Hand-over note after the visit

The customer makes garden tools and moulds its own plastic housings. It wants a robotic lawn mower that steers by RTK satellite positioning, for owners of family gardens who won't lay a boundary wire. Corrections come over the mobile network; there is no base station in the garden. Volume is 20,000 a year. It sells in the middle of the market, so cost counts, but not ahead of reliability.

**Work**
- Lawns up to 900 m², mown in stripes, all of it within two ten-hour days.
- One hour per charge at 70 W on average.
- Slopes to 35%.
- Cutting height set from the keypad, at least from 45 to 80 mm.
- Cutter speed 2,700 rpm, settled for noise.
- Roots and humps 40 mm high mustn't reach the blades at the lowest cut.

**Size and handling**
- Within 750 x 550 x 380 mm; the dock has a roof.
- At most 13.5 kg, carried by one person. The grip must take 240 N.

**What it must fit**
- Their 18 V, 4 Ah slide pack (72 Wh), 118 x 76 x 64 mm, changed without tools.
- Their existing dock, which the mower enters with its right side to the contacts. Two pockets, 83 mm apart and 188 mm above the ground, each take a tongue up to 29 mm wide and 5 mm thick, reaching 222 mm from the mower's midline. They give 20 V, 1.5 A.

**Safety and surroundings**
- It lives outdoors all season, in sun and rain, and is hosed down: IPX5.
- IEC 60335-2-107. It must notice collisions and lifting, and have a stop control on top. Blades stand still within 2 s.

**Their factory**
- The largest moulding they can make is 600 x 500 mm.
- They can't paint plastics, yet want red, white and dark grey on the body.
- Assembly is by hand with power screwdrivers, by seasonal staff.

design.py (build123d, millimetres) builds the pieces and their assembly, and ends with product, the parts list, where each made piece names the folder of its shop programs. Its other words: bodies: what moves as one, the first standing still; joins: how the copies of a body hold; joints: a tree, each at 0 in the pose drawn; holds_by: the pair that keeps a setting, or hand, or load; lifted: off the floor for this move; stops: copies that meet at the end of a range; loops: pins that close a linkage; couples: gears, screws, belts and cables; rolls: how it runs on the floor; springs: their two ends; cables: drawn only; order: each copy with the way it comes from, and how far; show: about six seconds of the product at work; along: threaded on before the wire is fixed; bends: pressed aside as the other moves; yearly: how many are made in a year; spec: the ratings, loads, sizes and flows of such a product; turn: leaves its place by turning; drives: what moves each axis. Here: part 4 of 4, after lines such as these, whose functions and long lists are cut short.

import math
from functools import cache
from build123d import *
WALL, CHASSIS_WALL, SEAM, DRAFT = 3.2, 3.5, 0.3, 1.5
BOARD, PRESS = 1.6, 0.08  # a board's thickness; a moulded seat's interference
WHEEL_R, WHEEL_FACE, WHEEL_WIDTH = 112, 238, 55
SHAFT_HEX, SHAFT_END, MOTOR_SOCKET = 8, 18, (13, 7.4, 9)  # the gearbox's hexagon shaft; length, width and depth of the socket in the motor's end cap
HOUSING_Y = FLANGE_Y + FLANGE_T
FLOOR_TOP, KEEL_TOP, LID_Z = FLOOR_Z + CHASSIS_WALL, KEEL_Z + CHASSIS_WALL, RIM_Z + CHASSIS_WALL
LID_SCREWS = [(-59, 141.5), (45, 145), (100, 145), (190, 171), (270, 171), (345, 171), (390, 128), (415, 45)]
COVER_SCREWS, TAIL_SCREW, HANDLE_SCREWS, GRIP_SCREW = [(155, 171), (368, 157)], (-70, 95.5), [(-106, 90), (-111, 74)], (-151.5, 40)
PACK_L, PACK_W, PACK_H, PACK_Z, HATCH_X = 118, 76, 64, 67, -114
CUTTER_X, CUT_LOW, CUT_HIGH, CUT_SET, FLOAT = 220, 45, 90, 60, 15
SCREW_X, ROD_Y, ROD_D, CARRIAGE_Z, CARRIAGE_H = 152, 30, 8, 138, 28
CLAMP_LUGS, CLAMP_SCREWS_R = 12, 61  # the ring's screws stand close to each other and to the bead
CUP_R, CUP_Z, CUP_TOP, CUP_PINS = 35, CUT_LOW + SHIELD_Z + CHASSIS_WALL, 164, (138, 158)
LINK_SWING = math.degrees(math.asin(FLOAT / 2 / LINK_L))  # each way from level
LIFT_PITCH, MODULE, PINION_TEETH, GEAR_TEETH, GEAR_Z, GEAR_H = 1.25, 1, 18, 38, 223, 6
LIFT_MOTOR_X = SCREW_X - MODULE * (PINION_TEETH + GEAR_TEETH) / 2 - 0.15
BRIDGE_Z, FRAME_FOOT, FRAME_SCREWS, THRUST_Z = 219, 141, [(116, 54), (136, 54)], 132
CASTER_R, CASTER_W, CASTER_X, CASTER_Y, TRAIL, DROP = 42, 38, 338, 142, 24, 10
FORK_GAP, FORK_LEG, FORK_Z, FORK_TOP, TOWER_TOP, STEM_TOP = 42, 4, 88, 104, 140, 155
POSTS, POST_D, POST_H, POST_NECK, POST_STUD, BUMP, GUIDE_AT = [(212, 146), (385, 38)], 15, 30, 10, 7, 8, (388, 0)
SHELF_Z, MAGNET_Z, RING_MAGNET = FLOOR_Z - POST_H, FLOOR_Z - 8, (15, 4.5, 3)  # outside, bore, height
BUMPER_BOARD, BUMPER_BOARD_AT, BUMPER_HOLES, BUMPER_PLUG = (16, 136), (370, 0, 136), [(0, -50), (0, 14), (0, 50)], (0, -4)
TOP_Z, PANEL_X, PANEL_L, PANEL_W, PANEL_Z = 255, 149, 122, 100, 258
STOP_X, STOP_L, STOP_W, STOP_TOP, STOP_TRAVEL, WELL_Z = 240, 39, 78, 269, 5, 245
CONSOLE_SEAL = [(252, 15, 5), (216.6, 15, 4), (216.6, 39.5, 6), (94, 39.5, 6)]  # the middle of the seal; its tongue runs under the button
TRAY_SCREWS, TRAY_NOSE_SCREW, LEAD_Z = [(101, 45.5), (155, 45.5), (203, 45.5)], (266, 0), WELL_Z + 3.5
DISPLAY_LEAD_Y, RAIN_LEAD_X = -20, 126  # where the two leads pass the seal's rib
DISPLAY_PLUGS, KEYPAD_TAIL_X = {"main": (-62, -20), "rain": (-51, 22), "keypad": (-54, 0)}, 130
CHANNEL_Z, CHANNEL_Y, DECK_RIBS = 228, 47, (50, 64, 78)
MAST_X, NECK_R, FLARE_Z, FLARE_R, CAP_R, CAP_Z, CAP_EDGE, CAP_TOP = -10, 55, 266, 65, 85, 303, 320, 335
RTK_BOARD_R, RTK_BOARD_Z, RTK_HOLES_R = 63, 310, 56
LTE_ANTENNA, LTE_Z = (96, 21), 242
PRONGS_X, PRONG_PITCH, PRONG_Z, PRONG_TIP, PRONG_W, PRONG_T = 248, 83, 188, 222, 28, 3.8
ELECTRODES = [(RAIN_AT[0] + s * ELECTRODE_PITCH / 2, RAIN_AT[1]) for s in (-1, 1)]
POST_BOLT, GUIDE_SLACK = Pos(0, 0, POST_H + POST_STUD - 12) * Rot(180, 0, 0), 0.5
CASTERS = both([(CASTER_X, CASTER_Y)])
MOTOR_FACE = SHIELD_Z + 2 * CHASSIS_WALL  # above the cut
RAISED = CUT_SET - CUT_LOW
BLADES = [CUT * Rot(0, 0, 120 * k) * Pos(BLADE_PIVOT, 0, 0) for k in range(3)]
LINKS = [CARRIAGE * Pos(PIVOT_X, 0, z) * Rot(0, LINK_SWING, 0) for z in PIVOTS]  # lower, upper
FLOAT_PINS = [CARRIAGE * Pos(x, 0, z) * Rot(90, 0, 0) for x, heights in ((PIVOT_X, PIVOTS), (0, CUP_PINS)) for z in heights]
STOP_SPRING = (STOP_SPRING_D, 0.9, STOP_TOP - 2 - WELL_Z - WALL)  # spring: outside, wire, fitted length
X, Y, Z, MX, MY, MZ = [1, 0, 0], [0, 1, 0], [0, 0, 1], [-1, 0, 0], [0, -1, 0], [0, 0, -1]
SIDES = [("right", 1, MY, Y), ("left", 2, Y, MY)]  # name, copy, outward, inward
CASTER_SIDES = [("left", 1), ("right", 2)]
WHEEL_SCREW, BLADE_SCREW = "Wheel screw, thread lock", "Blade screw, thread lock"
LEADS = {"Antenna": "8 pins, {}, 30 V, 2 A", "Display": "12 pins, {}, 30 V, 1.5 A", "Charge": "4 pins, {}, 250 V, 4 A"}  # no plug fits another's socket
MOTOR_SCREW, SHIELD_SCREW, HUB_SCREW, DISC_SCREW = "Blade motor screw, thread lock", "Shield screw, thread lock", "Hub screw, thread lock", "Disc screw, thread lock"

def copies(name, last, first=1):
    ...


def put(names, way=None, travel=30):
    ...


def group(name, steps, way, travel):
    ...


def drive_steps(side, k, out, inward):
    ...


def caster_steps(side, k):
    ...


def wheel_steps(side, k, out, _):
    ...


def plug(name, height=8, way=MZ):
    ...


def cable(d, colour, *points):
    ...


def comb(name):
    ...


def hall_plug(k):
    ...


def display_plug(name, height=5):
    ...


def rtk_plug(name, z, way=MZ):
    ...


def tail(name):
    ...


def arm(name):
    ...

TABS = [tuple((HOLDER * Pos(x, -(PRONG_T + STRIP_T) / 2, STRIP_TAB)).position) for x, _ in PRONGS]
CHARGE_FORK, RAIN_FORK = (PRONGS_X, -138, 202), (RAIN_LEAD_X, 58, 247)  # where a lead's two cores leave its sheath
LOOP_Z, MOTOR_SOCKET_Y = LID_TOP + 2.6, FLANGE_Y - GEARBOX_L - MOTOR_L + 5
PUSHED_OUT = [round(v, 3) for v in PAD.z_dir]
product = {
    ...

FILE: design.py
    "joints": [
        *[{"name": f"{side} wheel", "type": "hinge", "on": "frame", "moves": f"{side} wheel", "at": [0, out[1] * HOUSING_Y, WHEEL_R], "axis": Y} for side, _, out, _ in SIDES],
        *[{"name": f"{side} caster", "type": "turn-slide", "on": "frame", "moves": f"{side} caster", "at": [*CASTERS[k - 1], TOWER_TOP], "axis": Z, "range": {"slide": [-DROP, 0], "turn": [-180, 180]}, "holds_by": "load", "lifted": True}
          for side, k in CASTER_SIDES],
        *[{"name": f"{side} caster wheel", "type": "hinge", "on": f"{side} caster", "moves": f"{side} caster wheel", "at": [CASTER_X - TRAIL, CASTERS[k - 1][1], CASTER_R], "axis": Y} for side, k in CASTER_SIDES],
        {"name": "cutter height", "type": "slide", "on": "frame", "moves": "carriage", "at": [SCREW_X, 0, CARRIAGE_Z + RAISED], "axis": Z, "range": [CUT_LOW - CUT_SET, CUT_HIGH - CUT_SET]},
        {"name": "lift screw", "type": "hinge", "on": "frame", "moves": "lift screw", "at": [SCREW_X, 0, BRIDGE_Z], "axis": Z},
        {"name": "lift pinion", "type": "hinge", "on": "frame", "moves": "lift pinion", "at": [LIFT_MOTOR_X, 0, BRIDGE_Z], "axis": Z},
        {"name": "cutter float", "type": "hinge", "on": "carriage", "moves": "upper link", "at": list(LINKS[1].position), "axis": MY, "range": [0, 2 * LINK_SWING], "holds_by": "load"},
        {"name": "lower link", "type": "hinge", "on": "carriage", "moves": "lower link", "at": list(LINKS[0].position), "axis": MY},
        {"name": "cup pivot", "type": "hinge", "on": "upper link", "moves": "cutter", "at": list(FLOAT_PINS[3].position), "axis": Y},
        {"name": "disc", "type": "hinge", "on": "cutter", "moves": "disc", "at": [CUTTER_X, 0, CUT_SET + MOTOR_FACE], "axis": Z},
        *[{"name": f"blade {k}", "type": "hinge", "on": "disc", "moves": f"blade {k}", "at": list(place.position), "axis": Z} for k, place in enumerate(BLADES, 1)],
        {"name": "bumper", "type": "slide", "on": "frame", "moves": "bumper", "at": [300, 0, SHELF_Z], "axis": X, "range": [-BUMP, BUMP - GUIDE_SLACK]},
        {"name": "stop button", "type": "slide", "on": "frame", "moves": "stop button", "at": [STOP_X, 0, STOP_TOP], "axis": Z, "range": [-STOP_TRAVEL, 0]},
    ],
    "loops": [{"between": ["lower link", "cutter"], "at": list(FLOAT_PINS[2].position), "axis": Y}],
    "stops": [
        {"joint": "cutter float", "at": 0, "between": ["Float link-2", "Carriage-1"]}, {"joint": "cutter float", "at": 2 * LINK_SWING, "between": ["Float link-1", "Carriage-1"]},
        *[{"joint": "bumper", "at": at, "between": ["Bumper-1", "Chassis tub-1"]} for at in (-BUMP, BUMP - GUIDE_SLACK)],
        {"joint": "stop button", "at": 0, "between": ["Stop button-1", "Shoulder cover-1"]}, {"joint": "stop button", "at": -STOP_TRAVEL, "between": ["Stop button-1", "Shoulder cover-1"]},
    ],
    "couples": [
        {"follows": "lift screw", "drive": "cutter height", "ratio": -360 / LIFT_PITCH, "between": ["Lift screw-1", "Lift nut-1"]},
        {"follows": "lift pinion", "drive": "lift screw", "ratio": -GEAR_TEETH / PINION_TEETH, "between": ["Lift pinion-1", "Lift gear-1"]},
    ],
    "springs": [{"copy": "Stop spring-1", "from": ["frame", [STOP_X, 0, WELL_Z + WALL]], "to": ["stop button", [STOP_X, 0, WELL_Z + WALL + STOP_SPRING[2]]]}],
    "bends": [["Cutter bellows-1", "Chassis tub-1"], ["Cutter bellows-1", "Bellows ring-1"], *[[name, "Bumper-1"] for name in copies("Bumper post", 4)]],
    "drives": [
        *[{"joint": f"{side} wheel", "by": [f"Wheel gearbox-{k}", f"Gearbox shaft-{k}"], "rated": 4.5, "peak": 9, "speed": 240} for side, k, *_ in SIDES],
        {"joint": "disc", "by": ["Blade motor-1", "Blade motor shaft-1"], "rated": 0.2, "peak": 0.5, "speed": 16200},
        {"joint": "cutter height", "by": ["Lift motor-1", "Lift motor shaft-1"], "rated": 50, "peak": 120, "speed": 3},
    ],
    "rolls": {"along": X, "wheels": [*[[f"{side} wheel", f"Tread-{k}"] for side, k, *_ in SIDES], *[[f"{side} caster wheel", *copies("Caster shell", 2 * k, 2 * k - 1)] for side, k in CASTER_SIDES]]},
    # Rails. Pack: 18 V (21 V full), 16 A at the motors' peaks, by three Mini-Fit contacts each way (7 A each) and a plug-in 20 A blade fuse, to the power latch.
    # The latch is two MOSFETs that feed everything else. The keypad's on/off key or the dock closes it, the processor holds it, and it falls open when the processor lets go.
    # Dock: 20 V, 1.5 A, through a fuse and a diode to the charger: 1.2 A, then 21.0 V. The processor enables it from 5 to 45 C at the pack's thermistor, and ends the charge.
    # 12 V, 0.3 A from the pack, for the gate drivers. 5 V, 2 A from the pack, for the display and positioning boards and the brushless motors' Hall sensors.
    # 3.3 V, 0.3 A from 5 V, for the processor, the stop latch, the Hall and bumper boards and the lift's encoder.
    # Wheel motors (1.7 A, 3.5 A peak) and blade motor (3.5 A, 8 A peak): a MOSFET bridge each, with sine commutation; one lead each carries three phases and three Hall signals.
    # Lift motor (0.3 A, limited to 0.45 A, which also marks the ends of travel): a DRV8871; its lead also carries the encoder.
    # Caster Hall boards: processor inputs, a lead each. Bumper board: two three-axis Hall sensors on the I2C bus, by its lead.
    # Stop button: two linear Hall sensors on the display board, one at a window comparator and one at the display's controller. Either pulls the stop line low, as does a lost magnet or lead.
    # That clears a flip-flop, which gates off all four drives without the processor; the bridges then short the windings, which brakes the disc and the wheels. Only the keys set it again.
    # Keypad, LCD and rain electrodes: the display board. RTK receiver, modem and lamps: the positioning board, by the antenna lead; each of its antennas has a coaxial lead.
    "cables": [
        cable(6.5, "red", ((HATCH_X + PACK_L + 14, 0, 87), X), ((70, 0, 80), X), ((96.3, -12, 110), (0, -0.4, 1)), ((96.3, -26, 150), Z), ((90, -6, 174), (-0.3, 1, 0)), plug("battery", 13, (-0.3, 1, -1.2))),
        *[cable(4.5, "black", ((0, s * MOTOR_SOCKET_Y, WHEEL_R + 20 - MOTOR_SOCKET[2]), Z), ((0, s * MOTOR_SOCKET_Y, 140), Z), ((24, s * 56, 168), (1, 0, 0.3)), ((46, s * 42, 175), (0.8, -s * 0.6, 0)), plug(f"{side} wheel", 10))
          for side, s in (("right", -1), ("left", 1))],
        cable(5, "black", ["cutter", [CUTTER_X + 8, 8, CUT_SET + MOTOR_FACE + 58], Z], ["cutter", [CUTTER_X + 25, 25, CUP_TOP + RAISED - 10], [0.7, 0.7, 0]], ((264, 66, 162), (0.2, 1, -0.4)), ((240, 97, 150), MX),
              comb("cutter"), ((120, 68, 156), (-1, -0.3, 0.1)), ((90, 48, 175), (-0.6, -1, 0)), ((72, 15, 177), (-0.6, -1, 0)), plug("cutter", 10)),
        cable(4, "grey", ((LIFT_MOTOR_X, 0, BRIDGE_Z - 60), MZ), ((114, 12, 135), (-0.6, 0.8, 0)), ((99, 33, 143), (-0.4, 0.5, 0.8)), ((78, 46, 166), (-1, 0.1, 0)), ((20, 46, 163), MX), ((-2, 44, 169), MX), plug("lift")),
        cable(4, "blue", (hall_plug(0), Z), ((338, 97, 177), MY), ((316, 76, 163), MX), ((255, 114, 155), (-1, 0.2, -0.1)), comb("left caster"),
              ((110, 114, 150), MX), ((-20, 62, 170), (-0.6, -0.8, 0)), plug("left caster")),
        cable(4, "blue", (hall_plug(1), Z), ((338, -97, 177), Y), ((316, -76, 163), MX), ((255, -114, 155), (-1, -0.2, -0.1)), comb("right caster"),
              ((110, -114, 156), MX), ((-32, -55, 166), (-0.2, 1, 0)), ((-42, 26, 170), Y), plug("right caster")),
        cable(4, "blue", ((BUMPER_BOARD_AT[0] + BUMPER_PLUG[0], BUMPER_PLUG[1], BUMPER_BOARD_AT[2] + BOARD + 6), Z), ((352, 10, 162), (-0.8, 0.6, 0)), ((280, 104, 149), (-1, 0.3, 0)), comb("bumper"), ((110, 106, 149), MX),
              ((30, 90, 158), (-1, -0.2, 0.1)), ((-42, 54, 168), (-0.8, -0.6, 0)), plug("bumper")),
        # From the lid's sockets to the main board, with slack to hold the lid 190 mm over the tub
        cable(4, "black", tail("charge"), ((195, -100, 149), MX), ((115, -100, 144), MX), ((72, -78, 108), (-1, 0.3, 0)), ((36, -70, 146), (-0.5, 0, 1)), ((-4, -56, 176), (-0.7, 0.7, 0)), plug("charge", 11)),
        cable(4, "grey", tail("display"), ((110, -88, 149), (-1, 0, -0.4)), ((66, -100, 120), (-1, -0.3, 0)), ((0, -116, 148), MX), ((-44, -72, 160), (-0.4, 1, 0.1)), ((-68, 24, 165), (-0.2, 1, 0)), plug("display", 4)),
        cable(4, "grey", tail("antenna"), ((110, 88, 149), (-1, 0, -0.4)), ((66, 100, 120), (-1, 0.3, 0)), ((0, 116, 148), MX), ((-44, 84, 158), (-0.5, -1, 0.1)), ((-80, 54, 163), (-0.4, -1, 0)), ((-85, 32, 165), MY), plug("antenna", 4)),
        # From the body to its three plugs. The loops lie on the lid, and let the body be held 250 mm over it or stood beside it
        *[cable(1.8, colour, (tab, Y), ((x, -160, 194), (s, 0.8, 0.2)), (CHARGE_FORK, Y)) for tab, x, s, colour in zip(TABS, (PRONGS_X - 30, PRONGS_X + 30), (1, -1), ("red", "black"))],
        cable(4, "black", (CHARGE_FORK, Y), ((278, -104, 191), X), ((312, -124, LOOP_Z), MY), ((280, -146, LOOP_Z), MX), ((190, -142, LOOP_Z), MX), ((158, -121, 199), (0, 1, 0.4)), arm("charge")),
        cable(4, "grey", (display_plug("main"), MX), ((CONSOLE_SEAL[-1][0] - 3, DISPLAY_LEAD_Y, LEAD_Z), MX), ((73, DISPLAY_LEAD_Y, 228), MZ), ((50, -34, 191), (-1, -0.4, -0.1)), ((-6, -56, LOOP_Z), (-1, -0.3, 0)),
              ((-32, -86, LOOP_Z), MY), ((0, -114, LOOP_Z), X), ((56, -104, 196), (1, 0.4, 0.3)), arm("display")),
        cable(4, "grey", rtk_plug("main", -4), ((MAST_X - 8, 18, 284), (-0.7, 0.6, -0.3)), ((MAST_X - 38, 2, 276), MY), ((MAST_X, -36, 271), X), ((MAST_X + 34, -10, 266), (-0.2, 1, -0.1)), ((MAST_X + 12, 6, 256), (-0.8, -0.3, -0.5)),
              ((MAST_X, 0, CHANNEL_Z + 7), MZ), ((MAST_X, 0, 212), MZ), ((14, 0, LOOP_Z), X), ((66, 26, LOOP_Z), Y), ((36, 54, LOOP_Z), MX), ((-32, 86, LOOP_Z), Y), ((0, 114, LOOP_Z), X), ((56, 104, 196), (1, -0.4, 0.3)), arm("antenna")),
        # Antennas, rain electrodes, and the keypad's tail, which is long enough to be plugged before the board goes in
        cable(1.1, "grey", ((MAST_X + 20, -19.6, RTK_BOARD_Z + 7), (0.7, -0.7, 0)), ((MAST_X + 38, -16, RTK_BOARD_Z + 8), (0.3, 1, 0)), rtk_plug("GNSS", BOARD + 2, (-0.4, 1, -0.2))),
        cable(1.1, "grey", ((MAST_X - NECK_R + WALL + 1, 0, LTE_Z + 10), (0.4, -1, 0)), ((MAST_X - 10, -36, 250), X), ((MAST_X + 36, 6, 262), (0, 1, 0.3)), ((MAST_X + 4, 44, 296), (-1, 0.2, 0.5)), rtk_plug("LTE", -2, MX)),
        cable(4, "white", (display_plug("rain"), Y), ((RAIN_LEAD_X, CONSOLE_SEAL[-1][1] + 3, LEAD_Z), Y), (RAIN_FORK, Y)),
        *[cable(1.2, "white", (RAIN_FORK, Y), ((x + 9, y, 242), MX), ((x, y - 11, TOP_Z - WALL - 0.8), Z)) for x, y in ELECTRODES],
        cable(0.3, "grey", ((KEYPAD_TAIL_X, 0, PANEL_Z - 0.5), MZ), ((KEYPAD_TAIL_X + 6, 0, 252), X), ((165, 0, 252), X), ((168, 0, 249), MZ), ((165, 0, 246), MX), (display_plug("keypad", 1), MX)),
    ],
    "order": [
        put("Chassis tub-1"), put(copies("Post insert", 4), MZ), put(copies("Hatch insert", 2), MX), put([*copies("Caster bush", 2), "Screw bush-1"], Z, 60), put(copies("Caster bush", 4, 3), MZ),
        put("Thrust washer-1", Z, 60), put("Cutter bellows-1", Z, 100), put("Bellows ring-1", Z, 60), put(copies("Ring screw", CLAMP_LUGS), Z, 60),
        *group("lift", [
            put("Lift frame-1"), put("Screw bush-2", MZ, 90), put(copies("Guide rod", 2), MZ, 100), put(["Lift motor-1", "Lift motor shaft-1"], MZ, 100), put(copies("Lift motor screw", 2), Z), put("Lift pinion-1", Z),
            *group("carriage", [
                put("Carriage-1"), put(copies("Carriage bush", 2), Z), put([*copies("Carriage bush", 4, 3), "Lift nut-1"], MZ), put("Lift screw-1", Z, 60),
                put(copies("Float link", 2), X, 40), put(copies("Float pin", 2), MY, 100), put(copies("Float clip", 2), X, 12),
                *group("cutter", [put("Motor cup-1"), put("Motor O-ring-1", Z, 110), put(["Blade motor-1", "Blade motor shaft-1"], Z, 130), put(copies(MOTOR_SCREW, 3), MZ)], X, 60),
                put(copies("Float pin", 4, 3), MY, 100), put(copies("Float clip", 4, 3), X, 12)], MZ, 110),
            put("Lift gear-1", Z), put("Gear clip-1", MX, 12)], Z, 180),
        put(copies("Frame screw", 4), Z, 100),
        *[step for side in SIDES for step in drive_steps(*side)], *[step for side in CASTER_SIDES for step in caster_steps(*side)],
        put([*copies("Hall board", 2), "Bumper board-1"], Z, 50), put([*copies("Hall board screw", 4), *copies("Bumper board screw", 3)], Z, 50), put("Battery socket-1", Z, 110), put(copies("Socket screw", 2), Z, 110),
        put("Battery bay-1", Z, 110), put(copies("Bay screw", 4), Z, 110), put("Main board-1", Z, 40), put(copies("Main board screw", 6), Z, 40), put("Lid gasket-1", Z, 70),
        # The lid's three leads are plugged to the main board while the lid is held over the tub
        *group("lid", [put("Chassis lid-1"), put([f"{lead} socket-1" for lead in LEADS], MZ), put([*copies("Socket nut", 3), "Breather-1"], Z)], Z, 80), put(copies("Lid screw", 2 * len(LID_SCREWS)), Z),
        *group("handle", [put("Handle lower-1"), put("Handle upper-1", Z), put(copies("Grip screw", 2), MZ)], Z, 40), put(copies("Handle screw", 4), MZ),
        # The body is built upside down in a nest, and held over the shut chassis while its three plugs are screwed in
        put([f"{lead} plug-1" for lead in LEADS], Z),
        *group("body", [
            put("Top cover-1"),
            *group("contacts", [put(copies("Charging strip", 2)), put("Contact holder-1", [-v for v in PUSHED_OUT], 75)], PUSHED_OUT, 30), put(copies("Holder screw", 2), [-v for v in PUSHED_OUT], 20),
            *group("deck", [
                put("Rear deck-1"),
                *group("antenna", [
                    put("Antenna neck-1"), put(["Cap O-ring-1", "Neck grommet-1", "LTE antenna-1"], Z, 90), put("Breather-2", MZ),
                    *group("cap", [put("Antenna cap-1"), put(copies("Light pipe", 3), Z), *group("receiver", [put("Positioning board-1"), put("GNSS antenna-1", Z), put(copies("Antenna screw", 2), MZ)], MZ, 30),
                                   put(copies("Positioning board screw", 4), MZ)], Z, 30),
                    put(copies("Cap screw", 6), MZ)], Z, 50),
                put(copies("Neck screw", 3), MZ)], Z, 70),
            put(copies("Deck screw", 4), MZ, 90),
            *group("shoulders", [
                put("Shoulder cover-1"), put("Display window-1", Z), put("Keypad-1", Z), put("Stop spring-1", Z), *group("button", [put("Stop button-1"), put("Stop magnet-1", MZ)], Z, 30),
                *group("display", [put("Display board-1"), put("LCD-1", Z)], MZ, 30), put(copies("Display board screw", 4), MZ), put(copies("Console grommet", 2), MZ),
                *group("tray", [put("Console tray-1"), put("Console gasket-1", Z)], MZ, 30), put(copies("Tray screw", 7), MZ)], Z, 40),
            put(copies("Shoulder screw", 4), MZ, 90), put("Rain pod-1", Z), put(copies("Rain electrode", 2), Z), put(copies("Rain terminal", 2), MZ), put(copies("Electrode nut", 2), MZ),
            put("Hood-1", Z, 100), put(copies("Hood screw", 8), MZ, 60), put(["Left fender-1", "Right fender-1"], Z, 60), put(copies("Fender screw", 4), Z, 60)], Z, 110),
        put(copies("Cover screw", 6), MZ, 170),
        put("Blade shield-1", MZ, 80), put(copies(SHIELD_SCREW, 3), MZ), put("Disc hub-1", MZ), put("Hub washer-1", MZ), put(f"{HUB_SCREW}-1", MZ),
        *group("disc", [put("Blade disc-1"), put(copies("Blade insert", 3), MZ)], MZ, 40), put(copies(DISC_SCREW, 3), MZ), put(copies("Blade", 3), MZ), put(copies(BLADE_SCREW, 3), MZ),
        *[step for k in (1, 2, 3, 4) for step in group(f"post {k}", [put(f"Post bolt-{k}"), put(f"Bumper post-{k}", MZ)], MZ, 90)],
        *group("bumper", [put("Bumper-1"), put(copies("Bumper magnet", 2), Z), put(copies("Magnet screw", 2), Z)], MZ, 170), put("Guide washer-1", MZ, 100), put("Guide screw-1", MZ, 100),
        put("Right guard-1", MY), put(copies("Guard screw", 2), MY), put("Left guard-1", Y), put(copies("Guard screw", 4, 3), Y),
        *[step for side in SIDES for step in wheel_steps(*side)],
        put("Battery pack-1", MX, 170), *group("hatch", [put("Battery hatch-1"), put("Hatch gasket-1", X)], MX, 60),
        *[step for k in (1, 2) for step in group(f"wing {k}", [put(f"Wing bolt-{k}"), put(f"Hatch wing-{k}", MX)], MX, 40)],
    ],
    "show": [
        {"move": {"cutter height": CUT_HIGH - CUT_SET}, "seconds": 1},
        {"move": {"cutter height": CUT_LOW - CUT_SET, "disc": 720}, "seconds": 1.2},
        {"move": {"roll": 700, "disc": 3600}, "seconds": 2.5, "steady": True},
        {"move": {"roll": 760, "disc": 4320, "bumper": -BUMP, "cutter float": 2 * LINK_SWING}, "seconds": 0.5},
        {"move": {"roll": 560, "disc": 5400, "bumper": 0, "cutter float": 0, "left caster.turn": 180, "right caster.turn": -180}, "seconds": 1.2},
        {"move": {"stop button": -STOP_TRAVEL}, "seconds": 0.4},
    ],
    "spec": {"size": [660, 480, 335], "grams": 12000, "volts": 18, "watts": 70, "run_hours": 1, "ip": 5, "use": "outdoor", "rpm": 2700,
             "loads": [{"on": "Handle lower-1", "newtons": 240, "way": Z, "at": [GRIP_SCREW[0], 0, LID_Z]}]},
}
